Subject: Greeting robot for care homes and receptions

Dear design office,

We run care homes and visitor centres, and need a friendly wheeled humanoid service robot for indoor use. It should greet people, talk, play music, show pages on a touch screen of about ten inches and project pictures on a wall. It must see the people in front of it. We expect to take 2,000 a year.

It should be no taller than 1 m, fit a floor space 500 mm square with its arms hanging, and weigh at most 22 kg, so that two staff can lift it into a car. Our floors are level and dry, but some end at stairs, and it must stop short of them. We want 0.8 m/s straight ahead and 0.5 m/s in any other direction, without turning first. It must stay on its feet when tilted by 10 degrees.

The head should turn at least 80 degrees to each side and nod through 20. The arms only gesture, from hanging to above the shoulder, and carry nothing. Residents will grab and twist both, so head and arms must give way to a hand. Staff need a stop button that ends all movement but leaves the screen on.

It must work for four hours and recharge overnight, within ten. Our docks are already installed. They press on two contacts 50 mm apart, 62 mm above the floor, supply 20 V and send out an infrared beacon.

A technician must be able to change the battery without taking off the head. The maker assembles small appliances. It has no welding shop, and final assembly is done by two people with hand tools.

Kind regards,
Head of Resident Services

The designer's answer:

**Moving sideways without falling over**

The request for 0.5 m/s in any direction settles the base. Two driven wheels and castors would be simpler, but must turn before they can go sideways. That leaves omni wheels, three or four. Four at the same radius would give a wider stance, but need springing to keep all of them on the floor, and a fourth drive. I take three, 100 mm across and 120 degrees apart, with their middles 140 mm from the centre: two in front, one behind.

Straight ahead, the front wheels run at 0.8 × cos 30° = 0.69 m/s, or 132 rpm. At the 22 kg limit, a ramp of 1 m/s² needs 22 N, and rolling at 3 % of the weight adds 6.5 N. Two wheels at 0.85 N m give 2 × 0.85 / 0.05 × cos 30° = 29 N, so a 200 rpm, 0.9 N m planetary motor is just enough. Sideways, the rear wheel takes two thirds of the 28.5 N, or 0.95 N m, so for that half second its motor runs over its rating, but within its peak.

These motors are 104 mm long. In line with their wheels, each behind a pair of bearings, three of them would meet in the middle of the base. So each lies 75 mm beside its axle and drives it by a 1:1 toothed belt. The peak of 2.5 N m pulls 157 N on a 15.9 mm pitch radius, and the belt is good for 160. The bearing housing slides in slots to tension the belt, and a steel stop is then screwed against it. The wheel overhangs two 608 bearings on an 8 mm steel axle. A third of 22 kg, 72 N, acts through the outer rollers 50 mm out from the start of the axle's flat and makes about 85 MPa there, before the belt's pull is added. Dropping back on one wheel after a tilt loads it several times more.

Stability is the hard part. The inner rollers stand 130 mm out, so the triangle's edge is only 65 mm from the centre. I estimate the centre of mass at 327 mm, which gives atan(65/327) = 11.2 degrees if it is central, and about 10.6 where it really lies. The heaviest things must therefore go low. The base plate is 4 mm steel, about 2.7 kg, and the battery stands on it. The head's frame is aluminium sheet.

**Seeing the stairs in time**

Six range sensors look down by 20 degrees all round, and meet the floor 350 mm ahead of the front wheels and at least 225 mm beyond the wheels elsewhere. With 50 ms to react and 1.3 m/s² of braking, the robot needs 0.8²/2.6 + 0.04 = 0.29 m ahead, and 0.12 m from 0.5 m/s. Two more sensors watch the floor close to the front wheels, and three look level.

**A frame that stands without its skin**

Shells that carry the load would save sheet metal, but the technician could not open them without taking the robot apart. So two 1.5 mm steel uprights, four trays, three cross braces and a 2 mm neck plate carry everything above the battery. They are laser-cut and, except for the flat braces, bent, which suits 2,000 sets, and joined by screws into press-in nuts, since there is no welding.

The body's shells are ABS, 3 mm thick. Vacuum forming would need simpler tools, but gives no bosses, tongues or hooks inside. With injection moulding I get them all. The hourglass cannot leave a mould upward, and a seam down the middle would cut through the sensor windows in front, so it parts along the sides. I part it at the waist too, which keeps each of the four moulds to about half the body's height. Screws and fourteen snap hooks hold the rear shells.

The screen lies in a deck at chest height, tilted up by 35 degrees from level. Upright at that height, it would face a standing visitor's thighs. Its tray is drawn up to the deck's bosses and squeezes a foam gasket.

**Arms and head that give way**

The shoulder motor gives 0.7 N m at 35 rpm. Through 24 and 48 teeth, with a tenth lost, that is about 1.25 N m. An arm of some 0.4 kg, with its weight about 90 mm out, needs 0.35 N m when level. A fixed gear would pass a resident's pull straight into the gearbox. Instead a disc spring clamps the acetal gear on its shaft with 570 N: two faces at a mean radius of 7.8 mm, with friction near 0.17, slip at about 1.5 N m. At the tip, 250 mm out, a hand feels 6 N. An end stop would defeat the clutch, so there is none. The arm's wires run through the hollow shaft to a slip ring.

The head turns on an aluminium tube in two 30 × 42 mm bearings, whose 22 mm bore takes the cables. It turns only 90 degrees each way, so they simply twist. The same motor at 3:1 gives 1.9 N m. A bought pinion with a 0.9 N m friction clutch passes at most 2.4 N m to the head, and gives way to a hand at about 3. For the nod I use a worm motor, since a plain gear motor could let the head drop when the power goes. It gives 0.5 × 3 × 0.9 = 1.35 N m; a 1.3 kg head 50 mm off its axis would need 0.64. The same slip pinion protects it, until the head meets rubber stops.

The bearing housings are glass-filled PBT, moulded with their seats bored afterwards. Shafts are turned, and the larger gears for shoulders, neck and nod are moulded in acetal.

**Power and wiring**

Four hours at 70 W is 280 Wh. With cells of 2.5 Ah a 14.8 V, 20 Ah pack would hold 296 when new, but only 237 once aged to 80 %, or 3.4 hours. So I take cells of 3 Ah in the same size: 24 Ah, 355 Wh new and 284 aged. The dock's 20 V feed a charger of 3 A: 24/3 = 8 hours, plus the slow end of the charge. Nickel-plated brass contacts sit at the back at the dock's height and pitch, with two beacon receivers between them. The stop button drops a relay in the motors' supply only; the computer and screen have their own. The harness climbs through split grommets in the trays, so it can be laid in with its plugs on.

**Building and opening it**

The wheel units go under the base plate first, then sensors, battery, uprights, trays and braces. Neck and shoulder units follow, then the bowl, front shells, deck with screen, and rear shells. The head is built up on the neck, and the arms go on last. For service the rear shells come off, then one battery strap, and the pack lifts out over the rear wheel.

**Check against the brief**

Feet and sprung arm joints are not yet in the model below; both hold up its release.

- Height: met, 927 mm, and about 935 with the head bowed.
- Floor space: met as drawn, 420 mm over the arms and 385 mm from the skirt to the charge contacts. The sprung joints must fit in the 40 mm left on each side.
- Mass: 19 kg planned. My parts list runs nearer 20 before wiring, feet and arm joints, which leaves about 2 kg for them under the limit of 22. To be added up and weighed.
- Speeds: met by calculation, 132 rpm of 200.
- Tilt of 10 degrees: to be tested, with only 0.6 degrees in hand, before the weight of feet and arm joints. Raised arms lift the centre of mass by 0.8 × 180 / 19 = 8 mm and take about 0.2 degrees of that, so every pose must be worked out, and weight moved down if one falls short.
- Stairs: 290 of 350 mm ahead and 120 of 225 mm elsewhere. To be tested on dark and shiny floors.
- Head and arms: met, 90 degrees each way, 27 degrees of nod, and arms from hanging to straight up.
- Giving way: the arms slip all round when they are swung, but a sideways pull or a twist about their length loads their shafts and the frame. That misses the brief: each hub needs a sprung joint that yields to both, its stiffness to be worked out, at some cost in width. The head slips as far as its stops, and a harder push there loads the frame, whose strength is still to be worked out. But a push lifts a wheel before the head slips, which misses the brief too until the feet hold the robot. To be tested.
- Stop button: the screen stays on. From full speed the robot still rolls 0.25 to 0.5 m (0.8²/2.6 to 0.8²/1.3), since a resistor brakes it, and ever less as it slows. Near stairs that can be too far: the drives must brake before the relay drops. Only gear friction holds a raised arm. To be tested.
- Running time: to be tested. At 70 W it is 5.1 hours from a new, full pack, and 24 × 14.8 × 0.8 / 70 = 4.1 hours from one aged to 80 %.
- Recharging within ten hours: to be tested. The pack needs 24/3 = 8 hours, plus the slow end. That draws at least 3 × 16.8 / 20 = 2.5 A; whether the docks give it must be asked.
- Dock contacts and voltage: met, 50 mm apart, 62 mm up, 20 V. The receivers take 38 kHz; the beacon's frequency is a question for you too.
- Screen, camera, sound and projector: fitted.
- Battery change with the head on: met.
- No welding: met.
- Hand tools: met for final assembly, though the nod's bearings must be tapped onto their shaft. Press-in nuts and the other press fits need a bench press beforehand.

The narrow stance is my main trade-off. A shove of about 14 N at the head (19 kg × 9.81 × 61 / 835) lifts a wheel, well before a hand slips the head at about 30 N (3 N m / 0.1 m). Three gliding feet between the wheels, just off the floor, must catch it and hold it up to that push; their reach and clearance are to be worked out and tried with a grab at the head. There is no holding brake, so slopes and sills are out. With the head turned sideways, a nod brings its cheek down over the deck's rear rail. A neck 25 mm shorter would leave about 4 mm there, where a finger could be pinched with whatever the slip pinions pass. This one leaves just over the 25 mm that ISO 13854 asks for a finger. The axle needs a fatigue sum, with the belt's pull and the notch at its flat, and a drop test. The deck encircles the neck, so a broken screen does mean taking off the head.

design.py (build123d, millimetres) builds the pieces and their assembly, and ends with product, the parts list, where each made piece names the folder of its shop programs. Its other words: bodies: what moves as one, the first standing still; joins: how the copies of a body hold; joints: a tree, each at 0 in the pose drawn; couples: gears, screws, belts and cables; rolls: how it runs on the floor; cables: drawn only; order: each copy with the way it comes from, and how far; show: about six seconds of the product at work; along: threaded on before the wire is fixed; yearly: how many are made in a year; spec: the ratings, loads, sizes and flows of such a product; drives: what moves each axis; tools: tool points with their payload. Part 1 of 5:

FILE: design.py
import math
from bisect import bisect
from functools import cache

from build123d import *

# The robot faces -y, its left is +x, and the origin lies on the floor under the middle of the skirt.

X, Y, Z = Vector(1, 0, 0), Vector(0, 1, 0), Vector(0, 0, 1)
SIDES = (1, -1)  # left, right
FRONT, REAR = -1, 1
UP, DOWN = (Align.CENTER, Align.CENTER, Align.MIN), (Align.CENTER, Align.CENTER, Align.MAX)

# Mouldings
WALL, THIN_WALL, THICK_WALL = 3, 2.5, 3.5
SEAM = 0.3  # gap between two shells
LAP = 3  # height of the lip under a seam
DRAFT, BORE_DRAFT, SHUT_DRAFT = 1, 0.6, 4  # the last where the halves of a mould shut on each other
INSIDE_R = THIN_WALL / 2  # radius inside the corners of the head and the neck; outside it is one wall more
GATE_ROOM = 0.4  # depth of the pocket or flat that takes a gate's vestige
SHELL_GATE_W, VISOR_GATE, FLOOR_EYE_GATE = 18, (-25, 857, 11), (175, 7)  # those pockets: width; y, z, diameter; radius, length
BOSS_D, BOSS_PILOT, PILOT_L = 6, 2.3, 8  # for 2.9 mm tapping screws
BIG_BOSS_D, BIG_BOSS_PILOT = 7, 2.8  # for 3.5 mm tapping screws
WELL_D, WELL_WALL = 6.6, 2  # a sunk seat for a 3 mm screw
M3_CLEAR, M4_CLEAR, M5_CLEAR = 3.4, 4.5, 5.5

# Body: z, half width, depth in front, depth behind, fullness in front, fullness behind (2 is an ellipse)
BODY = [
    (60, 189, 189, 189, 2, 2),
    (85, 189, 189, 189, 2, 2),
    (112, 187, 187, 187, 2, 2),
    (145, 181, 177, 180, 2, 2),
    (182, 170, 158, 165, 2, 2),
    (218, 157, 139, 149, 2.05, 2),
    (252, 144, 124, 134, 2.1, 2.05),
    (285, 131, 114, 124, 2.15, 2.1),
    (320, 123, 110, 120, 2.2, 2.15),
    (353, 121, 110, 121, 2.25, 2.2),
    (386, 123, 112, 125, 2.3, 2.25),
    (420, 127, 116, 131, 2.45, 2.3),
    (455, 132, 123, 138, 2.7, 2.4),
    (490, 139, 132, 145, 3.1, 2.5),
    (525, 147, 142, 151, 3.6, 2.6),
    (560, 153, 151, 156, 4, 2.7),
    (600, 157, 155, 159, 4.2, 2.8),
    (660, 159, 156, 161, 4.2, 2.9),
    (770, 158, 156, 162, 4.2, 3),
]
BOWL_TOP, BOWL_BOTTOM = 76, 28
BOWL = [(189, BOWL_TOP), (187, 60), (181, 46), (169, 34), (148, BOWL_BOTTOM)]  # radius, z
WAIST_SEAM = ((-135, 421), (-108, 421), (-89, 414), (-72, 402), (-48, 393), (0, 388), (48, 393), (72, 402), (89, 414), (108, 421), (135, 421))  # x, z
WAIST_Z = WAIST_SEAM[0][1]
WAIST_MIDDLE = {FRONT: min(z for _, z in WAIST_SEAM), REAR: WAIST_Z}
DECK_SEAM = ((-170, 556), (-152, 559), (-140, 565), (-130, 577), (-118, 600), (-100, 627), (-70, 654), (-30, 677), (10, 693), (70, 713), (138, 725), (175, 727))  # y, z
SKIRT_SPAN, CHEST_SPAN = (66, 436), (376, 746)
SKIRT_TONGUES = {FRONT: [(108, 180), (232, 298), (352, 404)], REAR: [(192, 228), (310, 348)]}  # along the side seams: from z, to z
CHEST_TONGUES = {FRONT: [(438, 480), (538, 594), (642, 658)], REAR: [(484, 526), (662, 678)]}
TONGUE, TONGUE_PLAY = (1.6, 2.8), 0.15  # depth of its faces under the skin
SKIRT_HOOKS, CHEST_HOOKS = (84, 186, 304, 410), (432, 532, 636)  # z of the snaps that draw each side seam shut
HOOK, HOOK_BARB, HOOK_REACH = (19, 3, 1.8), 0.8, 13  # of the rear shells: length, width, thickness; how far it bends; from the seam to its barb
CATCH, CATCH_ANGLE = (2.2, 7), 55  # of the front shells: height, width; the slope that holds, and still lets go to a firm pull

# Windows and grilles
BAND_Z, BAND_H, BAND_R, BAND_T = 94, 17, 187.4, 1
RANGE_ANGLES, RANGE_R, RANGE_WINDOW = (-36, 0, 36), 172, (18, 9)  # level infrared sensors behind the band
EDGE_ANGLES = FRONT_EDGE_ANGLE, SIDE_EDGE_ANGLE, REAR_EDGE_ANGLE = 18, 84, 155  # pairs that look down through the same windows for a stair's edge
EDGE_R, EDGE_Z, EDGE_DIP = 171, 100, 20  # their beams meet the floor 350 ahead of the front wheels, and 225 or more beyond the wheels in any direction
DEPTH_Z, DEPTH_WINDOW, DEPTH_OPENING, DEPTH_RECESS = 233, (110, 20), (76, 13), 1.5
BELLY_Z, BELLY_D = 420, 20
EYE_Z, EYE_D = 480, 7  # the same infrared eye sits in the flippers
GRILLE_D = 3
SIDE_GRILLE = (100, 170, 8, 7, 5.5, 6)  # x, z, columns, rows, pitches
WAIST_GRILLE = (324, 47, 32, 8, 7)  # z, half width, half height, pitches
FLOOR_EYE_ANGLE, FLOOR_EYE_W, FLOOR_EYE_TOP, FLOOR_EYE_R = 33, 20, 58, 162  # the windows run round under the bowl, in to this radius
CARRIER, CONTACT_Y, CONTACT_Z, CONTACT_X = (90, 26), 194, 62, 25
CARRIER_NOTCH = (76, 53)  # in the bowl: width, z of its floor
DOCK_EYE_X = 8  # two receivers for the dock's beams, between the contacts
VENT, VENT_ZS = (80, 3), (284, 292, 300, 308, 316)
STOP_Z, STOP_Y, STOP_D, STOP_L = 690, 153, 16, 20
STOP_HEAD, STOP_DISH = (30, 10, 18), 38  # the mushroom: diameter, underside and top over its seat; the floor of its dish

# Deck and screen
SCREEN_W, SCREEN_H, SCREEN_SLOPE = 217, 132, 35  # window over a 10.1 inch panel
SCREEN = Plane(Location((0, -55, 654), (SCREEN_SLOPE, 0, 0)))
DECK_LAND = (131, 120, 138, 8.5, 3.2)  # the floor between the rails: half width, depth in front and behind, fullness
DECK_ANGLES = [0, 7, 14, 21, 27, 32, 36, 39, 42, 45, 48, 51, 55, 60, 65, 70, 75, 80, 84, 88, 92, 96, 100, 106, 113, 120, 128, 136, 144, 153, 162, 171, 180]  # of its sections, from the front
DECK_BEND, RAIL_RISE = (88, 100), 22
RAIL_DIP = [(0, 1), (136, 1), (162, 0.55), (180, 0.5), (198, 0.55)]  # angle, share of that rise: the rail is lower behind the neck, where the turned and tilted head passes over it
RAIL_COVE = [(0, 0), (92, 0), (128, 2), (198, 2)]  # angle, depth of the hollow that blends its foot into the floor there
RAIL_END_ANGLE, RAIL_CREASE = 42, (3, 0.6)  # where each rail runs into the nose: width, depth
BEZEL_W, BEZEL_DEPTH = 6, 1.2  # the bevel round the screen
DECK_RIB_ANGLES, DECK_RIB = (14, 70, 106, 144), (1.4, 6, 5)  # inside the chest's rim: thickness, width, depth under the seam
NOSE_MIC_Y = -133
NECK_Y = 57
COLLAR = Plane(Location((0, NECK_Y, 702), (6, 0, 0)))
COLLAR_D, COLLAR_BORE, COLLAR_H, COLLAR_SEAT = 104, 85, 9, 0.5
NECK_HOLE, DECK_SCREW_R = 80, 47
HEAD_RISE = 25  # neck sleeve, yoke and head are drawn this much lower than they stand; it keeps a finger's room between the turned, bowed head and the deck's rail
SLEEVE = [(35, 653), (36, 710), (43, 726)]  # radius, z
HOOD, HOOD_HALF = {FRONT: 90, REAR: 73}, 45.5  # rounds about the tilt axis that fill the head's opening at every tilt: radii, half width
HOOD_OVAL = 82  # half the rear one's length along that axis, before its sides are cut
HOOD_RIM = (771, 8.5, 80)  # an arch: z over the pan axis, slope, radius

# Head: outlines (y, z) from the crown forward and round, in the middle, at the visor's edge, on the cheek's crest and round the ear
HEAD_MIDDLE = [(105, 898), (45, 902), (-5, 899), (-40, 887), (-59, 858), (-66, 823), (-64, 785), (-51, 755), (-21, 738), (18, 733), (65, 739), (111, 755), (148, 783), (172, 820), (177, 858), (155, 887)]
HEAD_EDGE = [(102, 885), (48, 885), (5, 877), (-22, 861), (-36, 839), (-42, 814), (-42, 785), (-34, 760), (-13, 746), (21, 741), (66, 748), (108, 763), (141, 788), (162, 821), (166, 852), (147, 876)]
HEAD_CREST = [(101, 875), (51, 874), (12, 864), (-13, 851), (-26, 833), (-30, 812), (-29, 788), (-23, 767), (-5, 756), (24, 753), (65, 760), (104, 775), (132, 796), (150, 823), (154, 849), (138, 868)]
EAR = [(99, 865), (56, 862), (20, 852), (-4, 841), (-14, 827), (-18, 811), (-17, 792), (-12, 777), (2, 769), (27, 768), (63, 775), (97, 788), (122, 807), (136, 827), (139, 846), (127, 860)]
VISOR_HALF, VISOR_CHIN, VISOR_END, VISOR_CORNER = 87, 759, 88, 22
VISOR_SLOPE = 40  # the way it leaves its mould, above level
BROW_X, BROW_Y, BROW_Z, BROW_D = 60, -42, 868, 12  # camera and lamp in the brow
BROW_CREASE, CREASE_W, CREASE_DEPTH = ((76, 838), (0, 860)), 2.4, 0.5  # the arch between brow and face: x and z of its end and its crown
BROW_PANEL, BROW_PANEL_GAP = (98, 34, 8), 7  # the outline between camera and lamp: width, height, corner; over the arch
MIC_PITCH, MIC_PORT, MIC_TOP, MIC_GASKET, MIC_SQUEEZE = 12, 2, 6, (46, 10, 1.5), 0.5  # the sound ports in the brow
HEAD_HALF, EAR_X, EAR_T, EAR_FLOOR = 101, 95, 2, 85
EAR_DISC, EAR_DISC_D, EAR_RING_D = (28, 808), 70, 48
NECK_SLOT, NECK_SLOT_R = (-60, 118, 96), 63  # from y, to y, width; in front it ends on an arc round the neck, 2.5 from the hood
PROJECTOR_Z, PROJECTOR_PORT, BUTTON_Z, BUTTON_D, BUTTON_L = 851, 20, 821, 12, 18
HEAD_VENT, HEAD_VENT_ZS = (50, 3.5), (784, 791, 798)
HEAD_SCREWS = [(4, 822), (30, 784), (72, 848)]  # y, z
EAR_BOARD, EAR_WIRE = (105, 832), (80, 805)  # y, z

# Flippers: outline (y, z) about the shoulder axis
SHOULDER_Y, SHOULDER_Z = 15, 615
FLIPPER = [(45, 60), (15, 57), (-22, 49), (-52, 35), (-71, 14), (-78, -14), (-72, -58), (-59, -111), (-42, -175), (-29, -219), (-15, -242), (12, -251), (36, -242), (50, -213), (60, -172), (70, -124), (80, -69), (86, -13), (84, 29), (70, 52)]
FLIPPER_END = min(FLIPPER, key=lambda point: point[1])
COVER_START = FLIPPER.index(FLIPPER_END)  # its outlines close beyond its seam
FLIPPER_X = 187  # where its halves meet
FLIPPER_IN, FLIPPER_OUT = 14, 23  # thickness of each half
FLIPPER_SEAM = ((-70, -180), (-40, -178), (-22, -174), (4, -163), (34, -144), (64, -117), (90, -88))  # y, z
FLIPPER_EYES = [(-77.6, -8, 5), (-38, -190, -16)]  # y, z, look above level
COVER_SCREWS, TIP_SCREWS = [(55, 25), (-50, -15), (50, -90), (-25, -135)], [(32, -178), (8, -222)]
FLIPPER_SEAT, FLIPPER_BOARD = -3, (10, -75)

# Frame
SHEET, THICK_SHEET, YOKE_SHEET, PLATE = 1.5, 2, 3, 4
CLINCH_NUTS, CLINCH_SHANK = {2.5: (4.2, 6.3, 1.5), 3: (4.2, 6.3, 1.5), 4: (5.4, 7.9, 2)}, 0.9  # by thread: hole, body, height
M3_CLINCH, M4_CLINCH = CLINCH_NUTS[3][0], CLINCH_NUTS[4][0]
BASE_Z, BASE_D, BASE_CABLE_HOLES = 72, 360, [(25, -115), (-48, -69), (100, 100)]  # underside; the holes lie clear of the battery's way out
BASE_TOP = BASE_Z + PLATE
BASE_GROMMET, SMALL_GROMMET = (22, 18, 26, 7), (12, 8, 16, 6)  # hole, bore, outside, height
BOWL_POST_R = 150
UPRIGHT_X, UPRIGHT_W, UPRIGHT_LIP, UPRIGHT_TOP_W = 80, 100, 14, 74  # inner face of the web
UPRIGHT_WINDOWS = [(100, 175), (228, 356), (405, 432), (478, 510), (550, 594)]  # from z, to z
UPRIGHT_SCREW_X, UPRIGHT_SCREW_YS = 92, (-25, 0, 25)
LONG_TRAY, SHORT_TRAY = (-120, 125), (-88, 98)  # outer faces of the lips
TRAYS = [(209, LONG_TRAY), (387, SHORT_TRAY), (461, SHORT_TRAY), (540, LONG_TRAY)]  # top face
TRAY_LIP, TRAY_SCREW_DROP, TRAY_SCREW_PITCH = 27, 12, 66
SHELL_SCREW_DROP, SHELL_SCREW_X = 20, {FRONT: 40, REAR: 28}
BRACES = [(TRAYS[0][0], FRONT), (TRAYS[2][0], REAR), (TRAYS[3][0], FRONT)]  # the tray that each lies under, and the lips that it joins
BRACE_H, BRACE_DROP, BRACE_WINDOW, BRACE_SCREWS = 42, 23, (104, 18), (180, 30)
GROMMET, HARNESS_X, HARNESS_Y, FRONT_HARNESS = (20, 15, 25, 5.5), 61, 47, (30, -88)  # hole, bore, outside, height
GROMMET_SLOT = 6  # the harness is laid in from the tray's edge, with its plugs on
BOARD, BOARD_T, BOARD_HOLES, BOARD_SITES = (90, 62), 1.6, (80, 52), {FRONT: -28, REAR: 44}
POWER_BOARD, DRIVE_BOARD = (104, 112, 25), (104, 76, -7)  # on the same holes: width, depth, y of the middle
MAIN_FUSE, FUSE_PEG = (39, 12), 2.4  # on the power board
STANDOFF_D, STANDOFF_L = 4.2, 8  # self-clinching, M3
LIGHT_BOARD, LIGHT_HOLES = (50, 14), 42  # the touch boards have the same outline
NECK_PLATE_Z, NECK_PLATE, NECK_CABLE_Y = 653, [(124, -22), (124, 52), (60, 104), (41, 128), (41, 136)], 2  # underside, half outline
NECK_LIP, NECK_LIP_SCREWS = 17, (34, 667)  # at its back, for the chest: length; x, z
BATTERY, BATTERY_Y = (154, 78, 72), -15  # 4S8P of 18650 cells
BATTERY_STOPS = [(-20, 96), (-20, 136)]  # y, z of the rubber bumpers at its ends, on the uprights
STRAP_W, STRAP_REACH, STRAP_PLAY, STRAP_SCREWS = 60, 20, 0.1, (40, 102)
PAD, PAD_T, PAD_SQUEEZE = (140, 70, 6), 6, 2
FOOT_L, FOOT_SCREWS, FOOT_SCREW_IN = 14, 16, 11  # of the sensor brackets
SENSOR_W, SENSOR_HOLES = 28, 19
FLOOR_SENSOR_R, FLOOR_SENSOR_Z, FLOOR_SENSOR_DIP = 153, 53, 25  # these watch the floor close to the front wheels
SENSOR_TOP, SENSOR_COLLAR = (6, 3), 1.3  # of its bracket: height over the holes, corner; of the drawn collars
SPEAKER_SITE, SPEAKER_ANGLE, SPEAKER_LIFT = (97.5, -117, 168.5), 36, 20  # the left one lies parallel to the wall behind its grille
SPEAKER_RING, SPEAKER_SEAT, SPEAKER_BOX_L = (84, 72, 4), 2.8, 52  # foam on the baffle: outside, bore, free thickness; squeezed
SPEAKER_DUCT = (80.4, 76)  # on the skirt, round each side grille: outside, bore
SPEAKER_FOOT_W, SPEAKER_SCREWS, TRAY_EAR = 26, (23, 39), (84, -90)  # its bracket lies on an ear of the tray
SPEAKER, WOOFER, SPEAKER_RIM = (52, 48, 42, 40, 32), (66, 61, 53, 45, 33), 0.8  # frame, cut-out, hole pitch, magnet, depth
WOOFER_Y, WOOFER_Z, BASS_BOX_L = -97, 322, 85
DEPTH_CAMERA, DEPTH_CAMERA_Y, DEPTH_EARS, EAR_PLATE = (80, 20, 20), -104, 94, 2
PIR_BOARDS, PIR_HOLES, PIR_LENS = {FRONT: (-102, BELLY_Z), REAR: (131, 490)}, 34, 15  # y, z
PANEL, PANEL_SHIFT, PANEL_DEPTH, PANEL_HOLES = (229, 143, 8), -3, 5, (120, 90)
PANEL_CORNER, GASKET_WINDOW, GASKET_T = 8, (SCREEN_W + 2, SCREEN_H, 5), 3
SCREEN_TRAY, SCREEN_TABS = (220, -79, 69), {FRONT: (36, 88), REAR: (56, 104)}  # width, its bends down and up the screen; x of the screws in its level tabs
SCREEN_TAB_L, SCREEN_TAB_SCREW = 11, 6  # from the bend
SCREEN_TONGUE, TONGUE_SCREW_X = 52, 16  # it ties the deck's nose to the top tray
CONTACT_HEAD, CONTACT_SHANK, CONTACT_STUD = (12, 2), (7, 2.8), (4, 11)  # diameter, length
SINK, SINK_Y = (32, 30, 3, 11), -4  # of the computer: length, width, base, height of the fins that carry its fan
EXHAUST, EXHAUST_Y, EXHAUST_Z, EXHAUST_SLOTS = (50, 40), 143, 572, (3, 5.5, 7)  # the fan in the chest's back: size, hole pitch; its slots: width, pitch, count

# Wheel drives: z runs out along the axle from the bracket's inner face, y is up
WHEEL_D, WHEEL_W, WHEEL_R, WHEEL_ANGLES = 100, 38, 140, (90, 210, 330)
ROLLER_D, ROLLER_L, ROLLERS = 19, 27, 6
WHEEL_BRACKET_R, WHEEL_BRACKET_X, WHEEL_BRACKET_DROP = 95, (-60, 97), 17
WHEEL_BRACKET_SCREWS, WHEEL_BRACKET_SCREW_Z = (-22.5, 22.5, 48), 8.5
BELT_TRAVEL = 2  # of the bearing housing in its slots, to tension the belt
BELT_STOP, BELT_STOP_SCREWS = (26, 30, 3), (38, 16)  # the steel plate that the tensioned housing butts on: length, width, thickness; x and pitch
BELT_PITCH, BELT_TEETH, BELT_W, PULLEY_TEETH, PULLEY_Z = 5, 50, 9, 20, 4  # HTD 5M, good for 160 N; the peak torque pulls 157
PULLEY_L, PULLEY_HUB, PULLEY_FLANGE = 20.2, (20, 7.5), (35, 1.2)
BELT_LINE, BELT_BACK, BELT_TOOTH = 0.57, 1.17, 3  # HTD 5M: from the pitch line to the pulley and to the back; width of a tooth
BELT_SPAN, BELT_R = (BELT_TEETH - PULLEY_TEETH) * BELT_PITCH / 2, PULLEY_TEETH * BELT_PITCH / (2 * math.pi)
WHEEL_Z = WHEEL_R - WHEEL_W / 2 - WHEEL_BRACKET_R  # the wheel's inner face
WHEEL_MOTOR, WHEEL_MOTOR_BOSS, WHEEL_MOTOR_PCD = [(36, 33), (35.8, 90), (32, 104)], 22, 28  # diameter and depth of gearbox, can and encoder
AXLE_D, AXLE_FLAT, AXLE_COLLAR, AXLE_TAP = 8, 7, 11, 12

# Bearings (bore, outside, width, inner ring) and their housings (length, flange, hole pitch)
BEARING_608, BEARING_6901, BEARING_6806, BEARING_F688 = (8, 22, 7, 12.5), (12, 24, 6, 15.8), (30, 42, 7, 34.2), (8, 16, 5, 10.6)
WHEEL_HOUSING, SHOULDER_HOUSING, NECK_HOUSING = (26, (46, 32), (34, 20)), (26, (38, 38), (29, 29)), (30, (52, 52), (41, 41))
HOUSING_FLANGE, HOUSING_WALL, SPIGOT_WALL, SEAT_GRIP = 3, 2.5, 2, 0.04
HOUSING_WASHER = (9, 3.2, 0.8)  # ISO 7093 M3, over the slots
CLIP_8, CLIP_12, CLIP_30 = (7.6, 0.8, 1.5, 3.2), (11.5, 1, 1.8, 3.3), (28.6, 1.5, 3.5, 5)  # DIN 471: groove, thickness, width, lug
SEAT, BORE_GRIP, PRESS = 0.007, 0.01, 0.05  # interference of a k5 seat, of a reamed bore on its bearing, and of a press fit
SLIDE, LEAD_IN, SHAFT_TAIL = 0.03, 0.5, 3  # play of a hub, chamfers, shaft behind a bearing

# Shoulder and pan drives: z runs along the axis from the motor's face, and the pinion lies at -y
MODULE, BACKLASH, PINION_TEETH, SHOULDER_TEETH, NECK_TEETH = 1, 0.2, 24, 48, 72
GEAR_Z, GEAR_W, GEAR_RIM, GEAR_WEB, GEAR_HUB_Z = 11, 8, 2.7, 3, 9
GEAR_TOP, SHOULDER_HUB = GEAR_Z + GEAR_W, 19
PINION_TOP, PINION_HUB, SLIP_HUB = 17.5, (14, 6), (18, 14)  # where its teeth end; diameter, length
PINION_SCREW_Z = PINION_TOP + 1.7
SLIP_TORQUE = 0.9  # N m, of the slip pinions of pan and tilt
SHOULDER_SPAN, NECK_SPAN = (MODULE * (PINION_TEETH + teeth) / 2 for teeth in (SHOULDER_TEETH, NECK_TEETH))
GEAR_MOTOR = [(37, 26.5), (34.5, 57.3), (32.5, 61.4), (14, 70.3)]  # diameter and depth of gearbox, can, encoder and its magnet
MOTOR_SHAFT, MOTOR_FLAT, MOTOR_END, MOTOR_BOSS, MOTOR_OFFSET, MOTOR_PCD = 6, 5.5, 21, 12, 7, 31
STRUT, STRUT_SCREWS = (7, 40, 10), (60, 57)  # hexagon spacers from a shoulder bracket to its upright: across flats, length, thread; pitch, drop
SHOULDER_X, SHOULDER_BRACKET, SHOULDER_SCREWS, SHOULDER_SCREW_IN = UPRIGHT_X + SHEET + STRUT[1], (74, 66), 40, 12  # width and drop
SHOULDER_LIP = 10
SHOULDER_RANGE, PAN_RANGE, TILT_RANGE = (-90, 180), (-90, 90), (-13, 14)  # flippers forward, head to its left, head down
NECK_STOPS, NECK_LUG = (34.5, 70), (10, 2.2, 6.5)  # radius, degrees each side of the pinion; length, thickness, height
SLIP_RING, SLIP_RING_FLANGE, SLIP_RING_ROTOR, SLIP_RING_PCD = (12.5, 17), (24, 1.5), (5, 3.5), 18  # diameter, length
SHOULDER_HOME, NECK_HOME, HOME_HOLES = 27.5, 40, 14
SHAFT_BORE, SHAFT_COLLAR, SHAFT_FLAT, SHAFT_THREAD = 6, 15, 11, (20, 35.5)  # M12 x 1 from z, to z
FLIPPER_PLUG = (5, 16)  # it passes the shaft's bore: diameter, length
CLUTCH_D, CLUTCH_FINGER, CLUTCH_NUT = 26, (6, 23), (12, 18, 6)
CLUTCH_SPRING = (25, 12.2, 0.9, 1.3)  # DIN 2093 B 25: outside, bore, thickness, fitted height
HUB_D, HUB_L, HUB_BORE, HUB_FLAT = 22, 13, 10, 9.2
HUB_FLANGE, HUB_PILOT, HUB_PCD = (49, 3), (16, 2.5), 38
NECK_BORE, NECK_COLLAR, NECK_FLANGE, NECK_GEAR_PCD = 22, 33.5, (49, 6), 42

# Tilt drive and head frame
TILT_Z, TILT_SHAFT, TILT_SEAT_X = 805, (10, 94), 30
MAGNET, MAGNET_SEAT, MAGNET_GAP = (5, 2), (5.1, 0.8), 1.5  # diameter, length; its recess in the stainless shaft; to the sensor
YOKE_X, YOKE_W, YOKE_Z, YOKE_SCREWS = 25, 32, SLEEVE[0][1] + THIN_WALL, (16, 11)
YOKE_TOP, BUMPER_Y = (32, 20), 24  # the corners that stop the head, and where they meet it, from the axis
SECTOR, SECTOR_SCREW = (-18, 28, 17), 20  # its edges above, below and in front of the axis; its screw under the axis
CHEEK_PLATE_X, CHEEK_LEAD_HOLE = 39, (136, 823)  # inner face
CHEEK_PLATE = [(-27, 777), (60, 777), (122, 788), (155, 822), (155, 858), (20, 858), (-27, 830)]  # y, z
CROWN_REST, CROWN_REST_Y, CROWN_REST_Z = (24, 9), 83, 894.8  # the horn that carries the visor's rear edge: width at its root and its top
WORM_BOX, WORM_CAN, WORM_HOLES, WORM_OFFSET = (46, 32, 25), (24.4, 31), (33, 18), -8.5
ANGLE_SENSOR_HOLES = 30
SHELF_Z, SHELF_Y, SHELF_SCREWS, HEAD_BOARD_Y = 835, (2, 160), [(30, 848), (143, 848)], 52  # underside, ends
FAN, FAN_T, FAN_HOLES, FAN_Y = 30, 10, 24, 116

PROJECTOR, PROJECTOR_Y, PROJECTOR_FEET = (60, 56, 20), 132, (48, 36)
FACE_Y, FACE_TOP, FACE_SCREWS = -36, 858, [(-20, 784), (-20, 798)]
FACE_STEM, FACE_BAR = (777, 805), (60, 810, 849)  # from z, to z; half width, from z, to z
DISPLAY_X, DISPLAY_Z, DISPLAY_D, DISPLAY_LEAD_X = 41, 829, 36, 29
FACE_CAMERA_Z, FACE_CAMERA_HOLES, FACE_WINDOW_Z = 846, 22, 818
VISOR_SCREW_X, VISOR_SCREW_UP = 30, 14
CHIN_SCREW_X, CHIN_SCREW_DOWN = 26, 7
LEDGE, LEDGE_PLAY, LEDGE_SPAN = (4, 1.6), 0.1, (80, 200)  # on the head's halves, under the visor's sides: width, thickness; degrees round the head

# Where the plugs stand on the boards
POWER_PLUGS = {"battery": (45, -6), "wheels": (24, -17), "joints": (-26, -26), "head": (-44, 3), "thermistor": (48, 21), "charge": (45, 53), "stop": (34, 57), "bus": (24, 57)}
POWER_PLUGS |= {"left dock eye": (15, 57), "right dock eye": (7, 57), "amplifier": (-46, 37), "computer": (-46, 51)}
DRIVE_PLUGS = {"supply": (-44, 9), "bus in": (48, -17), "bus out": (48, -8), "left": (48, 8), "right": (-48, -12)}
MOTOR_PLUGS, SENSOR_PLUGS = [(x, 24) for x in (-22, 0, 22)], [(x, -40) for x in range(-44, 45, 8)]
HEAD_PLUGS = {"supply": (-38, 8), "bus": (-41, -11), "tilt": (2, -26), "projector": (40, 0), "electrode": (16, -26), "lamp": (-4, 27), "angle": (5, 27), "button": (14, 26), "fan": (23, 27)}
DISPLAY_PLUG, EAR_PLUG = (-28, 27), (-15, 27)  # one on each side of the head board
LIGHT_PLUGS = {"feed": (-11, 3), "branch": (11, 3)}
TOUCH_PLUGS = {"feed": (-11, 0), "foil": (11, 0)}
COMPUTER_USB = {name: (x, 24, 14, 13, 14) for name, x in (("depth", -26), ("microphones", -9), ("face", 9), ("brow", 26))}  # x, y, length, width, height
COMPUTER_PLUGS = {name: (x, -25, 10, 6, 8) for name, x in (("audio", -28), ("bus", -14), ("microphone", 0), ("panel", 14), ("supply", 28))}
COMPUTER_PLUGS |= {**COMPUTER_USB, "head": (-36, -4, 12, 24, 6), "video": (36, -4, 12, 24, 6), "fan": (-23, -8, 6, 5, 6), "exhaust": (23, -8, 6, 5, 6)}
AMPLIFIER_PLUGS = {name: (x, y, 11, 8, 10) for name, x, y in (("right", -22, -24), ("woofer", 0, -24), ("left", 22, -24), ("audio", -22, 24), ("supply", 22, 24))}

# Touch electrodes: middle and size of the patch
CHEST_TOUCH, BACK_TOUCH = ((0, -140, 541), (100, 40, 16)), ((0, 150, 628), (100, 40, 50))
TOUCH_BOARDS = {FRONT: (0, -122, 500), REAR: (-64, 134, 585)}
CROWN_TOUCH, FLIPPER_TOUCH = ((0, 45, 895), (60, 50, 30)), ((20, 10, 0), (30, 50, 40))


def sin(degrees):
    return math.sin(math.radians(degrees))


def cos(degrees):
    return math.cos(math.radians(degrees))


def between(table, at):
    """The row of a table at any value of its first column, on curves that never overshoot."""
    k = min(max(bisect([row[0] for row in table], at) - 1, 0), len(table) - 2)
    step = table[k + 1][0] - table[k][0]
    t, row = (at - table[k][0]) / step, []
    for i in range(1, len(table[0])):
        rates = [(table[j + 1][i] - table[j][i]) / (table[j + 1][0] - table[j][0]) for j in (max(k - 1, 0), k, min(k + 1, len(table) - 2))]
        p, q = (2 * a * b / (a + b) if a * b > 0 else 0 for a, b in zip(rates, rates[1:]))
        row.append((1 + 2 * t) * (1 - t) ** 2 * table[k][i] + t * (1 - t) ** 2 * step * p + t * t * (3 - 2 * t) * table[k + 1][i] + t * t * (t - 1) * step * q)
    return row


def oval(angle, half, front, rear, full_front, full_rear):
    """The point of a full oval at an angle from the front; where it is nearly square its flanks lean in, for draft."""
    depth, full = (front, full_front) if angle < 90 else (rear, full_rear)
    r = (abs(sin(angle) / half) ** full + abs(cos(angle) / depth) ** full) ** (-1 / full)
    lean = 0.025 * min(1, 2 * (full - 2)) * abs(r * cos(angle)) / half
    return r * sin(angle) * (1 - lean), -r * cos(angle)


def loop(points):
    return Wire([Edge.make_spline([Vector(p) for p in points], periodic=True, parameters=list(range(len(points) + 1)))])


def inset(rings, depth, closed=True):
    """Rings of points moved into their body, square to its surface."""
    moved = []
    for k, ring in enumerate(rings):
        before, after, row = rings[max(k - 1, 0)], rings[min(k + 1, len(rings) - 1)], []
        for i, p in enumerate(ring):
            along = ring[(i + 1) % len(ring)] - ring[i - 1] if closed or 0 < i < len(ring) - 1 else Vector(-1 if i else 1, 0, 0)
            across = sum(((b - a).normalized() for a, b in ((before[i], p), (p, after[i])) if (b - a).length), Vector())
            row.append(p - along.cross(across).normalized() * depth)
        moved.append(row)
    return moved


def skin(*runs):
    """A solid lofted through runs of outlines, with flat ends and a crease where one run meets the next."""
    faces = [face for run in runs for face in Shell.make_loft(list(run), ruled=len(run) == 2).faces()]
    return Solid(Shell([*faces, Face(runs[0][0]), Face(runs[-1][-1])]))


def body_row(z, depth=0):
    low, row, high = (between(BODY, z + dz) for dz in (-8, 0, 8))
    return [row[i] - depth * math.hypot(1, (high[i] - low[i]) / 16) for i in range(3)] + row[3:]


@cache
def body_half(side, z0, z1, depth=0):
    """The front (-1) or rear (1) half of the hourglass between two heights, a depth under its skin."""
    count, sections = round((z1 - z0) / 22), []
    for k in range(count + 1):
        z = z0 - depth + (z1 - z0 + 2 * depth) * k / count
        half, front, rear, *full = body_row(z, depth)
        past = SEAM / 2 - depth / 2  # inner surfaces run out past the seam
        points = [oval(90 + side * a, half, front - past, rear - past, *full) for a in range(0, 91, 10)]
        points = [Vector(way * x, y + side * past, z) for way, some in ((1, points), (-1, points[-2::-1])) for x, y in some]
        lean = 0.025 * min(1, 2 * (full[side > 0] - 2))
        ends = [Vector(-lean, way * side, 0) * half * math.radians(10) for way in (1, -1)]
        sections.append(Wire([Edge.make_spline(points, ends, parameters=list(range(len(points))), scale=False), Edge.make_line(points[-1], points[0])]))
    return Solid.make_loft(sections)


@cache
def under(seam, lift=0, plane=Plane.YZ, reach=-800):
    """All that lies under a seam which is drawn on a plane, or over it."""
    start, end = seam[0][0], seam[-1][0]
    line = [(u, between(seam, u)[0] + lift) for u in (start + (end - start) * k / 48 for k in range(49))]
    with BuildPart() as room:
        with BuildSketch(plane):
            with BuildLine():
                Spline(*line)
                Polyline(line[-1], (260, line[-1][1]), (260, line[0][1] + reach), (-260, line[0][1] + reach), (-260, line[0][1]), line[0])
            make_face()
        extrude(amount=260, both=True)
    return room.part


def over(seam, lift=0, plane=Plane.YZ):
    return under(seam, lift, plane, 800)


def level(z):
    return (-200, z), (200, z)


def deck_floor(y):
    """Height of the deck's floor: the screen's slope, then the collar's."""
    lines = [(plane, at) for plane, ats in ((SCREEN, (-150, -2, 1)), (COLLAR, (14, 17, 170))) for at in ats]
    return between([(at, p.origin.Z + (at - p.origin.Y) * p.y_dir.Z / p.y_dir.Y) for p, at in lines], y)[0]


def deck_edge(angle):
    """Where the deck meets the chest."""
    z = SCREEN.origin.Z
    for _ in range(12):
        x, y = oval(angle, *body_row(z))
        z = (z + between(DECK_SEAM, y)[0]) / 2
    return Vector(x, y, z)


@cache
def deck_rings(depth=0):
    """Half outlines of the deck, from its edge inward: it rolls up into a rail at the sides and behind, and into the nose in front."""
    rings = []
    for t in (0, 0.12, 0.25, 0.38, 0.5, 0.62, 0.75, 0.88, 1):
        weights, ring = ((1 - t) ** 3, 3 * t * (1 - t) ** 2, 3 * t * t * (1 - t), t**3), []
        for angle in DECK_ANGLES:
            edge, (x, y) = deck_edge(angle), oval(angle, *DECK_LAND)
            rail = between([(-90, 0), (0, 0), (33, 0), (44, 1), (270, 1)], angle)[0]
            high, cove = RAIL_RISE * between(RAIL_DIP, angle)[0], between(RAIL_COVE, angle)[0] * sin(180 * t**5)
            inward, rise = Vector(x - edge.X, y - edge.Y), deck_floor(y) - edge.Z
            shoulder, crest = edge + inward * 0.06, edge + inward * 0.45
            shoulder += Z * max(0.62 * rise + rail * high * 0.4, high * 0.7)
            crest += Z * (max(deck_floor(crest.Y) - edge.Z, 0) + rail * high * 0.6)
            ring.append(sum((p * w for p, w in zip((edge, shoulder, crest, Vector(x, y, deck_floor(y))), weights)), Vector()) - Z * cove)
        rings.append(ring)
    moved = inset(rings, depth, closed=False)
    moved[0] = [Vector(p.X, p.Y, between(DECK_SEAM, p.Y)[0]) for p in moved[0]]
    downs = [Vector(0, deck_floor(p.Y + 1) - deck_floor(p.Y - 1), -2).normalized() for p in rings[-1]]
    mitres = [q - p + down for p, q, down in zip(rings[-1], inset(rings, 1, closed=False)[-1], downs)]
    moved[-1] = [p + mitre * depth / mitre.dot(down) for p, mitre, down in zip(rings[-1], mitres, downs)]
    return moved


def deck_halves(ring, floor=False):
    """Both halves of an outline. That of the floor leaves each point along the floor."""
    steps = list(range(len(ring)))
    left = Edge.make_spline(ring, [X * ring[1].X, X * -ring[-2].X], parameters=steps, scale=False)
    if floor:
        ways = [Vector(left.geom_adaptor().DN(k, 1)) for k in steps]
        ways = [Vector(way.X, way.Y, way.Y * (deck_floor(p.Y + 0.1) - deck_floor(p.Y - 0.1)) / 0.2) for way, p in zip(ways, deck_rings()[-1])]
        left = Edge.make_spline(ring, ways, parameters=steps, scale=False)
    return [left, left.mirror(Plane.YZ)]


def deck_skin(depth=0):
    """The deck's edge, and its faces: rails and nose, and between them the floor's two flats and its bend."""
    *rings, inner = deck_rings(depth)
    loops = [*(deck_halves(ring) for ring in rings), deck_halves(inner, True)]
    left, cuts = loops[-1][0], [inner[DECK_ANGLES.index(angle)] for angle in (0, *DECK_BEND, 180)]
    front, bend, rear = ([run, run.mirror(Plane.YZ)] for run in map(left.trim, cuts, cuts[1:]))
    flats = [Face(Wire([*pair, Edge.make_line(*[edge @ end for edge in bend])])) for pair, end in ((front, 0), (rear, 1))]
    wires = [Wire(halves) for halves in loops]
    rails = [face for run in ([wires[:5], wires[4:-1], wires[-2:]] if depth else [wires]) for face in Shell.make_loft(run, ruled=len(run) == 2).faces()]
    return wires[0], [*rails, *flats, Face.make_surface_from_curves(*bend)]


def head_rings(depth=0):
    """Outlines of the head from its right ear to its left."""
    def ring(x, a, b, share):
        return [Vector(x, p[0] + (q[0] - p[0]) * share, p[1] + (q[1] - p[1]) * share) for p, q in zip(a, b)]
    half = [ring(x, HEAD_MIDDLE, HEAD_EDGE, (x / VISOR_HALF) ** 2.3) for x in (0, 22, 42, 59, 73, 82, VISOR_HALF + 1)]
    half += [ring(HEAD_HALF - back, HEAD_EDGE, HEAD_CREST, share) for back, share in ((8, 0.25), (3.5, 0.5), (1, 0.75), (0, 1))]
    half += [ring(HEAD_HALF + (EAR_X - HEAD_HALF) * fall, HEAD_CREST, EAR, share) for fall, share in ((0.15, 0.3), (0.52, 0.65), (1, 1))]
    rings = inset([[Vector(-p.X, p.Y, p.Z) for p in r] for r in half[:0:-1]] + half, depth)
    for k, way in ((0, -1), (-1, 1)):
        rings[k] = ear_outline(way * (EAR_X - depth / 2), -depth)
    return rings


def ear_outline(x, inward=0):
    return inset([[Vector(x + dx, *p) for p in EAR] for dx in (0, 1)], inward)[0]


@cache
def head_body(depth=0):
    """The head, with a pocket for each ear and a ledge in it for the ear light."""
    wires = [loop(ring) for ring in head_rings(depth)]
    steps = [(EAR_FLOOR - depth, 2.2 - depth)] if depth > 1 else [(EAR_X - EAR_T - depth, 0.05 - depth), (EAR_X - EAR_T - depth, 2 - depth), (EAR_FLOOR - depth, 2.3 - depth)]
    right, left = ([loop(ear_outline(way * x, inward)) for x, inward in steps] for way in (-1, 1))
    right, left = [*right[::-1], wires[0]], [wires[-1], *left]
    ends = (0, 3, 7, 19, 23, 26)  # the rings at ear, crest and visor's edge, on both sides
    return skin(*zip(right, right[1:]), *[wires[a : b + 1] for a, b in zip(ends, ends[1:])], *zip(left, left[1:]))


@cache
def flipper_body(side, depth=0, start=0):
    """The inner (-1) or outer (1) half of the left flipper, about the shoulder axis; it thins toward its tip. Its outlines close at the point numbered start."""
    high, centre, flat = (FLIPPER_OUT, Vector(0, 4, -70), 10) if side > 0 else (FLIPPER_IN, Vector(), 26)
    outline = [Vector(0, *p) for p in FLIPPER]
    rim = [inset([outline, [p + (1, 0, 0) for p in outline]], step)[0] for step in (0, 0.5, 2, 5, 10)]
    rises = (0, 0.2, 0.38, 0.52, 0.63) if side > 0 else (0, 0.28, 0.55, 0.78, 0.92)
    rings = [[p + (high * rise * (1 + min(p.Z + 60, 0) / 520 - (side > 0) * max(p.Z + 10, 0) / 220), 0, 0) for p in ring] for ring, rise in zip(rim, rises)]
    edge = rings[-1]
    for share in (0.2, 0.4, 0.6, 0.8, 1):
        disc = [centre + (p - centre).normalized() * flat for p in outline]
        rings.append([Vector(high - (high - p.X) * (1 - share) ** 2, p.Y + (q.Y - p.Y) * share, p.Z + (q.Z - p.Z) * share) for p, q in zip(edge, disc)])
    moved = inset(rings, depth)
    moved[0] = [Vector(0, p.Y, p.Z) for p in moved[0]]
    moved[-1] = [p - (depth, 0, 0) for p in rings[-1]]
    wires = [loop([Vector(side * p.X, p.Y, p.Z) for p in ring[start:] + ring[:start]]) for ring in moved]
    return skin(wires[: len(rim)], wires[len(rim) - 1 :])


def spots(way, points):
    """Places at some points, with their z along a way."""
    return [Plane(Vector(p), z_dir=way).location for p in points]


def pegs(points, way, d, length, draft=DRAFT):
    """Bosses or holes that start with a diameter at some points, and widen along a way."""
    grown = d / 2 + length * sin(draft)
    return [Solid.make_cone(d / 2, grown, length, Plane(Vector(p), z_dir=way)) if draft else Solid.make_cylinder(d / 2, length, Plane(Vector(p), z_dir=way)) for p in points]


def well_walls(seats, way, length):
    return pegs(seats, way, WELL_D + 2 * WELL_WALL, length)


def well_bores(seats, way, length):
    """The hollows of screw wells whose floors lie on seats, and their screw holes."""
    return pegs([Vector(p) + way * WELL_WALL for p in seats], way, WELL_D, length) + pegs([Vector(p) - way for p in seats], way, M3_CLEAR, WELL_WALL + 2, 0)


def skin_y(side, x, z):
    """y of the body's skin in front or behind."""
    half, front, rear, *full = body_row(z)
    return side * (front, rear)[side > 0] * (1 - abs(x / half) ** full[side > 0]) ** (1 / full[side > 0])


def shell_seats(side, trays):
    """Where a shell is screwed to the lips of its trays."""
    return [Vector(way * SHELL_SCREW_X[side], ends[side > 0], top - SHELL_SCREW_DROP) for top, ends in trays for way in SIDES]


def pilots(seats, d, side=FRONT):
    """Blind holes from the end of each boss down to the wall."""
    return [pegs([p], Y * side, d, abs(p.Y - skin_y(side, p.X, p.Z)) - WALL - 1.2, 0)[0] for p in seats]


WOOFER_SEATS = [Vector(a * WOOFER[2] / 2, WOOFER_Y, WOOFER_Z + b * WOOFER[2] / 2) for a in SIDES for b in SIDES]
DEPTH_SEATS = [Vector(way * DEPTH_EARS / 2, DEPTH_CAMERA_Y, DEPTH_Z) for way in SIDES]
PIR_SEATS = {side: [Vector(way * PIR_HOLES / 2, *place) for way in SIDES] for side, place in PIR_BOARDS.items()}
TOUCH_SEATS = {side: [Vector(site) + X * way * LIGHT_HOLES / 2 for way in SIDES] for side, site in TOUCH_BOARDS.items()}
EXHAUST_SEATS = [Vector(a * EXHAUST[1] / 2, EXHAUST_Y, EXHAUST_Z + b * EXHAUST[1] / 2) for a in SIDES for b in SIDES]


def waist(side):
    return WAIST_SEAM if side == FRONT else level(WAIST_Z)


def seam_strips(spans, section):
    """Strips along both side seams; their section is a list of (depth under the skin, y)."""
    strips = []
    for start, end in spans:
        heights = [start + (end - start) * k / 4 for k in range(5)]
        strips += [Solid.make_loft([Wire.make_polygon([(way * body_row(z, depth)[0], y, z) for depth, y in section]) for z in heights]) for way in SIDES]
    return strips


def tongues(side, spans):
    """The shells take turns to carry the tongue, so that neither edge can be pushed past the other."""
    (outer, inner), taper = TONGUE, LAP * sin(DRAFT)
    return seam_strips(spans[side], [(outer, side), (outer + taper, -side * LAP), (inner - taper, -side * LAP), (inner, side)])


def rebates(side, spans, grown=0):
    """The room for the other shell's tongues."""
    outer, floor = TONGUE[0] - TONGUE_PLAY - grown, side * (LAP + SEAM + grown)
    section = [(outer - LAP * sin(DRAFT), -side), (outer, floor), (2 * WALL, floor), (2 * WALL, -side)]
    return seam_strips([(start - 1 - grown, end + 1 + grown) for start, end in spans[-side]], section)


def catch_x(z):
    """The crest of the catch at a height, inside the left seam."""
    half, front, rear, *full = body_row(z, WALL)
    return oval(90 - math.degrees(math.asin(HOOK_REACH / half)), half, front, rear, *full)[0] - CATCH[0]


def seam_blades(heights, outline, thickness, draft):
    """Level plates inside both side seams. Their outline is a list of (x from the catch's crest, y), and they thicken with y by a draft."""
    def face(z, way, up):
        return Wire.make_polygon([(way * (catch_x(z) + u), y, z + up * (thickness / 2 + y * sin(draft))) for u, y in outline])
    return [Solid.make_loft([face(z, way, up) for up in SIDES], ruled=True) for z in heights for way in SIDES]


def on_catch(u):
    """The point of the holding slope at a distance outside the catch's crest."""
    return u, -HOOK_REACH + (HOOK_BARB - u) * cos(CATCH_ANGLE) / sin(CATCH_ANGLE)


def seam_catches(heights):
    return seam_blades(heights, [(2 * CATCH[0], -LAP - 1), (0, 2 - HOOK_REACH), on_catch(0), on_catch(2 * CATCH[0])], CATCH[1], -DRAFT)


def seam_hooks(heights, ribs=False):
    """Each grows from a rib that runs back into the rear shell's wall. Its barb bends 2 % on the way in, and holds about 25 N; a tongue beside it keeps the walls from spreading."""
    (length, width, thickness), play = HOOK, 0.2
    shank = [(u, y - 0.05) for u, y in (on_catch(-play), on_catch(HOOK_BARB))]
    outer = [(30, 90), (30, -1), (-play, -1)] if ribs else [(-play, 2), *shank, (HOOK_BARB, -HOOK_REACH - 1), (-1.5, -length)]
    return seam_blades(heights, [*outer, *[(-play - width - y * sin(DRAFT), y) for _, y in (outer[-1], outer[0])]], thickness, DRAFT / 2)


def gate_pocket(side, seam_z):
    """In the shoulder that lies under the middle of a shell's rim."""
    with BuildPart() as pocket:
        with Locations((0, skin_y(side, 0, seam_z), seam_z - GATE_ROOM)):
            Box(SHELL_GATE_W, 2 * WALL, LAP, align=UP)
    return pocket.part


def skirt_blank(side, room):
    """Half of the skirt: a rebate below for the bowl's lip, a lip above for the chest, and a lap along each side."""
    with BuildPart() as step:
        add(over(waist(side), 0, Plane.XZ))
        add(gate_pocket(side, WAIST_MIDDLE[side]))
        add(body_half(side, *SKIRT_SPAN, WALL / 2 + 0.1), mode=Mode.SUBTRACT)
    with BuildPart() as skirt:
        add(body_half(side, *SKIRT_SPAN))
        split(bisect_by=Plane.XY.offset(BOWL_TOP + SEAM))
        add(over(waist(side), LAP, Plane.XZ), mode=Mode.SUBTRACT)
        add(step.part, mode=Mode.SUBTRACT)
        add(room, mode=Mode.SUBTRACT)
        Cylinder(BOWL[0][0] - WALL / 2, BOWL_TOP + LAP + SEAM, align=UP, mode=Mode.SUBTRACT)
        add(rebates(side, SKIRT_TONGUES), mode=Mode.SUBTRACT)
        add(tongues(side, SKIRT_TONGUES))
    return skirt.part


def depth_recess(play=0, lift=0):
    with BuildPart() as recess:
        with BuildSketch(Plane.XZ.offset(100)):
            with Locations((0, DEPTH_Z)):
                SlotOverall(DEPTH_WINDOW[0] - 2 * play, DEPTH_WINDOW[1] - 2 * play)
        extrude(amount=60)
        add(body_half(FRONT, *SKIRT_SPAN, DEPTH_RECESS - lift), mode=Mode.SUBTRACT)
    return recess.part

def grille_holes():
    x, z, columns, rows, across, up = SIDE_GRILLE
    holes = [(way * (x + (i - columns / 2 + 0.25 + k % 2 / 2) * across), z + (k - rows // 2) * up) for way in SIDES for i in range(columns) for k in range(rows)]
    z, half, high, across, up = WAIST_GRILLE
    field = [((i + k % 2 / 2) * across, k * up) for i in range(-6, 7) for k in range(-4, 5)]
    holes += [(u, z + v) for u, v in field if math.hypot(u / half, v / high) < 1 and all(math.hypot(u - p.X, z + v - p.Z) > BOSS_D for p in WOOFER_SEATS)]
    return [Vector(x, skin_y(FRONT, x, z) - 6, z) for x, z in holes]


def side_range_notch(grown=0):
    """The windows of the side sensors lie behind the band, and are open toward the seam."""
    width, height = (size + 2 * grown for size in RANGE_WINDOW)
    middle = -BAND_R * cos(SIDE_EDGE_ANGLE)
    end = middle - width / 2
    with BuildPart() as notch:
        with BuildSketch(Plane.YZ):
            Polygon(*[(y, BAND_Z + way * (height / 2 + (y - middle) * sin(SHUT_DRAFT))) for y, way in ((end, -1), (1, -1), (1, 1), (end, 1))], align=None)
        extrude(amount=BAND_R + 20, both=True)
    return notch.part


def speaker_ducts():
    """From each side grille to a flat rim that squeezes the foam on its speaker's baffle."""
    reach, ducts = 30, []
    for frame in SPEAKER_FRAMES:
        rim = Plane(frame).offset(SPEAKER_SEAT)
        outer, inner = (Solid.make_loft([Wire.make_circle(d / 2, rim), Pos(-Y * reach) * Wire.make_circle(d / 2 + way * reach * sin(DRAFT), rim)], ruled=True) for d, way in zip(SPEAKER_DUCT, SIDES))
        ducts.append(outer - inner)
    return ducts


def make_skirt_front():
    seats = shell_seats(FRONT, TRAYS[:2])
    with BuildPart() as room:
        add(body_half(FRONT, *SKIRT_SPAN, WALL))
        add(pegs(seats, -Y, BIG_BOSS_D, 45, DRAFT / 2) + pegs(WOOFER_SEATS + DEPTH_SEATS, -Y, BOSS_D, 30), mode=Mode.SUBTRACT)
        add(speaker_ducts() + seam_catches(SKIRT_HOOKS), mode=Mode.SUBTRACT)
    with BuildPart() as shell:
        add(skirt_blank(FRONT, room.part))
        add(depth_recess(), mode=Mode.SUBTRACT)
        with BuildSketch(Plane.XY.offset(BAND_Z)):  # groove for the band
            Circle(BAND_R + 10)
            Circle(BAND_R, mode=Mode.SUBTRACT)
        extrude(amount=BAND_H / 2 + 0.1, both=True, mode=Mode.SUBTRACT)
        with BuildSketch(Plane.XZ.offset(100)):
            with Locations((0, DEPTH_Z)):
                SlotOverall(*DEPTH_OPENING)
            with Locations(*[(BAND_R * sin(angle), BAND_Z) for angle in (*RANGE_ANGLES, FRONT_EDGE_ANGLE, -FRONT_EDGE_ANGLE)]):
                SlotOverall(*RANGE_WINDOW)
        extrude(amount=100, mode=Mode.SUBTRACT)
        add(side_range_notch(), mode=Mode.SUBTRACT)
        add(pilots(seats, BIG_BOSS_PILOT) + pilots(WOOFER_SEATS, BOSS_PILOT) + pegs(DEPTH_SEATS, -Y, BOSS_PILOT, 13, 0), mode=Mode.SUBTRACT)
        add(pegs(grille_holes(), Y, GRILLE_D, 14, 0), mode=Mode.SUBTRACT)
    return shell.part


def make_skirt_rear():
    seats = shell_seats(REAR, TRAYS[:2])
    with BuildPart() as room:
        add(body_half(REAR, *SKIRT_SPAN, WALL))
        add(well_walls(seats, Y, 50) + seam_hooks(SKIRT_HOOKS, ribs=True), mode=Mode.SUBTRACT)
    with BuildPart() as shell:
        add(skirt_blank(REAR, room.part))
        add(seam_hooks(SKIRT_HOOKS))
        add(well_bores(seats, Y, 50), mode=Mode.SUBTRACT)
        with BuildSketch(Plane.XZ.offset(-100)):
            with Locations(*[(0, z) for z in VENT_ZS]):
                SlotOverall(*VENT)
            with Locations(*[(way * BAND_R * sin(REAR_EDGE_ANGLE), BAND_Z) for way in SIDES]):
                SlotOverall(*RANGE_WINDOW)
        extrude(amount=-110, mode=Mode.SUBTRACT)
    return shell.part


def shoulder_notch(play=0):
    """The opening for the flippers' hubs; it widens toward the side seam, where it is open."""
    r, flank = (HUB_D + 4 - play) / 2, SHOULDER_Y + 5
    low, crown, high = polar(r, (SHUT_DRAFT - 90, 0, 90 - SHUT_DRAFT), SHOULDER_Y, SHOULDER_Z)
    with BuildPart() as notch:
        with BuildSketch(Plane.YZ):
            with BuildLine():
                ThreePointArc(low, crown, high)
                Polyline(high, *polar(flank, [180 - SHUT_DRAFT], *high), *polar(flank, [180 + SHUT_DRAFT], *low), low)
            make_face()
        extrude(amount=175, both=True)
    return notch.part


def chest_blank(side, room):
    """Half of the chest, between the waist and the deck, with a rebate for the skirt's lip and a lap along each side."""
    with BuildPart() as rebate:
        add(body_half(side, *CHEST_SPAN, WALL / 2 - 0.1))
        add(over(waist(side), LAP + SEAM, Plane.XZ), mode=Mode.SUBTRACT)
    with BuildPart() as chest:
        add(body_half(side, *CHEST_SPAN))
        add(over(DECK_SEAM, -2 * SEAM), mode=Mode.SUBTRACT)
        add(under(waist(side), SEAM, Plane.XZ), mode=Mode.SUBTRACT)
        add(rebate.part, mode=Mode.SUBTRACT)
        add(room, mode=Mode.SUBTRACT)
        add(rebates(side, CHEST_TONGUES), mode=Mode.SUBTRACT)
        add(tongues(side, CHEST_TONGUES))
    return chest.part


def make_chest_front():
    seats, eye = shell_seats(FRONT, TRAYS[2:]), Vector(0, skin_y(FRONT, 0, EYE_Z) + 9, EYE_Z)
    with BuildPart() as room:
        add(body_half(FRONT, *CHEST_SPAN, WALL))
        add(pegs(seats, -Y, BIG_BOSS_D, 45, DRAFT / 2) + pegs(PIR_SEATS[FRONT] + TOUCH_SEATS[FRONT], -Y, BOSS_D, 30) + pegs([eye], -Y, EYE_D + 3.4, 20), mode=Mode.SUBTRACT)
        add(seam_catches(CHEST_HOOKS), mode=Mode.SUBTRACT)
    with BuildPart() as shell:
        add(chest_blank(FRONT, room.part))
        add(pilots(seats, BIG_BOSS_PILOT) + pilots(PIR_SEATS[FRONT] + TOUCH_SEATS[FRONT], BOSS_PILOT), mode=Mode.SUBTRACT)
        add(pegs([(0, *PIR_BOARDS[FRONT])], -Y, BELLY_D + 0.4, 30, 0) + pegs([eye + Y], -Y, EYE_D + 0.1, 20, 0), mode=Mode.SUBTRACT)
    return shell.part


def stop_dish(depth=0):
    return pegs([(0, STOP_Y - depth, STOP_Z)], Y, STOP_DISH + 1.6 * depth, 16, 15)


NECK_LIP_SEATS = [Vector(way * NECK_LIP_SCREWS[0], NECK_PLATE[-1][1] + 2 * THICK_SHEET, NECK_LIP_SCREWS[1]) for way in SIDES]
REAR_CHEST_SEATS = shell_seats(REAR, TRAYS[2:]) + NECK_LIP_SEATS


def exhaust_duct():
    """From the fan to the wall, so that it blows out through the slots and draws cool air up from the skirt."""
    mouth = [(0, EXHAUST_Y, EXHAUST_Z)]
    with BuildPart() as duct:
        add(pegs(mouth, Y, EXHAUST[0] + 1.6, 30))
        add(pegs(mouth, Y, EXHAUST[0] - 2, 30, -DRAFT), mode=Mode.SUBTRACT)
    return duct.part


def make_chest_rear():
    seats, (width, pitch, count) = PIR_SEATS[REAR] + TOUCH_SEATS[REAR] + EXHAUST_SEATS, EXHAUST_SLOTS
    with BuildPart() as room:
        add(body_half(REAR, *CHEST_SPAN, WALL))
        add(stop_dish(WALL) + well_walls(REAR_CHEST_SEATS, Y, 50) + pegs(seats, Y, BOSS_D, 30), mode=Mode.SUBTRACT)
        add([exhaust_duct(), *seam_hooks(CHEST_HOOKS, ribs=True)], mode=Mode.SUBTRACT)
    with BuildPart() as shell:
        add(chest_blank(REAR, room.part))
        add(seam_hooks(CHEST_HOOKS))
        add(stop_dish() + well_bores(REAR_CHEST_SEATS, Y, 50) + pegs([(0, STOP_Y + 1, STOP_Z)], -Y, STOP_D + 0.2, 8, 0), mode=Mode.SUBTRACT)
        add(pilots(seats, BOSS_PILOT, REAR) + pegs([(0, *PIR_BOARDS[REAR])], Y, BELLY_D + 0.4, 30, 0), mode=Mode.SUBTRACT)
        add(shoulder_notch(), mode=Mode.SUBTRACT)
        with BuildSketch(Plane.XZ.offset(-EXHAUST_Y)):
            for rise in ((k - count // 2) * pitch for k in range(count)):
                with Locations((0, EXHAUST_Z + rise)):
                    SlotCenterToCenter(round(2 * math.sqrt((EXHAUST[0] / 2 - 4) ** 2 - rise**2)), width)
        extrude(amount=-30, mode=Mode.SUBTRACT)
    return shell.part


def make_band():
    with BuildPart() as band:
        with BuildSketch(Plane.XZ):
            with Locations((BAND_R + 0.1 + BAND_T / 2, 0)):
                Rectangle(BAND_T, BAND_H)
        revolve(axis=Axis.Z, revolution_arc=-180)
    return band.part


def make_depth_window():
    with BuildPart() as window:
        add(depth_recess(0.15, 0.1))
        add(body_half(FRONT, *SKIRT_SPAN), mode=Mode.INTERSECT)
        split(bisect_by=Plane.YZ.offset(window.part.bounding_box().max.X - GATE_ROOM), keep=Keep.BOTTOM)  # a flat for the gate
    return window.part


def bowl_body(depth=0):
    """The bowl, a depth under its skin."""
    line = [(p.Y, p.Z) for p in inset([[Vector(x, r, z) for r, z in [(BOWL[0][0], BOWL_TOP + 9), *BOWL, (100, BOWL_BOTTOM)]] for x in (1, 0)], depth)[0][1:-1]]
    line[0], top = (line[0][0], BOWL_TOP), BOWL_TOP + 20 * bool(depth)
    with BuildPart() as bowl:
        with BuildSketch(Plane.XZ):
            with BuildLine():
                Spline(*line, tangents=((-0.04, -1), (-1, -0.03)))
                Polyline(line[-1], (0, line[-1][1]), (0, top), *[(line[0][0], top)] * bool(depth), line[0])
            make_face()
        revolve(axis=Axis.Z)
    return bowl.part.rotate(Axis.Z, 60)


def wheel_bays(half_width):
    """Openings that the wheels stand in."""
    with BuildSketch() as bays:
        with Locations(*[Rot(0, 0, angle) * Pos(WHEEL_R, 0) for angle in WHEEL_ANGLES]):
            RectangleRounded(WHEEL_W + 10, 2 * half_width, 6)
    return bays.sketch


def floor_eye_zone(play=0):
    """The opening for a floor sensor's window, straight ahead."""
    return Solid.make_box(FLOOR_EYE_W - 2 * play, 40, FLOOR_EYE_TOP - play, Plane((play - FLOOR_EYE_W / 2, -FLOOR_EYE_R - play - 40, 0)))


def floor_gate_pocket():
    """In that opening's side, by the window's gate."""
    r, length = FLOOR_EYE_GATE
    return Solid.make_box(2 * GATE_ROOM, length, FLOOR_EYE_TOP, Plane((FLOOR_EYE_W / 2 - GATE_ROOM, -r - length / 2, 0)))


def carrier_notch():
    """The opening behind the charge contacts, open at the bowl's rim."""
    width, floor = CARRIER_NOTCH
    with BuildPart() as notch:
        with BuildSketch(Plane.XY.offset(floor)):
            with Locations((0, BOWL[2][0])):
                Rectangle(width, 40)
        extrude(amount=BOWL_TOP + 2 * LAP - floor, taper=-DRAFT)
    return notch.part


BOWL_SEATS = [Vector(BOWL_POST_R * cos(angle + 60), BOWL_POST_R * sin(angle + 60), BASE_Z) for angle in WHEEL_ANGLES]


def make_bowl():
    with BuildPart() as room:
        add(bowl_body(WALL))
        add(pegs(BOWL_SEATS, -Z, 13, BASE_Z), mode=Mode.SUBTRACT)
    with BuildPart() as bowl:
        add(bowl_body())
        add(gate_pocket(FRONT, BOWL_TOP), mode=Mode.SUBTRACT)
        with Locations((0, 0, BOWL_TOP + LAP)):
            Cylinder(BOWL[0][0] - WALL / 2 - 0.2, 2 * LAP, align=DOWN)
        add(room.part, mode=Mode.SUBTRACT)
        add(pegs([p - Z * THIN_WALL for p in BOWL_SEATS], -Z, 8.6, BASE_Z) + pegs(BOWL_SEATS, -Z, M4_CLEAR, WALL, 0), mode=Mode.SUBTRACT)
        extrude(wheel_bays(WHEEL_D / 2 + 1), amount=BOWL_BOTTOM + 20, mode=Mode.SUBTRACT)
        add([(floor_eye_zone() + floor_gate_pocket()).rotate(Axis.Z, way * FLOOR_EYE_ANGLE) for way in SIDES], mode=Mode.SUBTRACT)
        add(carrier_notch(), mode=Mode.SUBTRACT)
    return bowl.part


CONTACT_SEATS = [Vector(way * CONTACT_X, CONTACT_Y, CONTACT_Z) for way in SIDES]
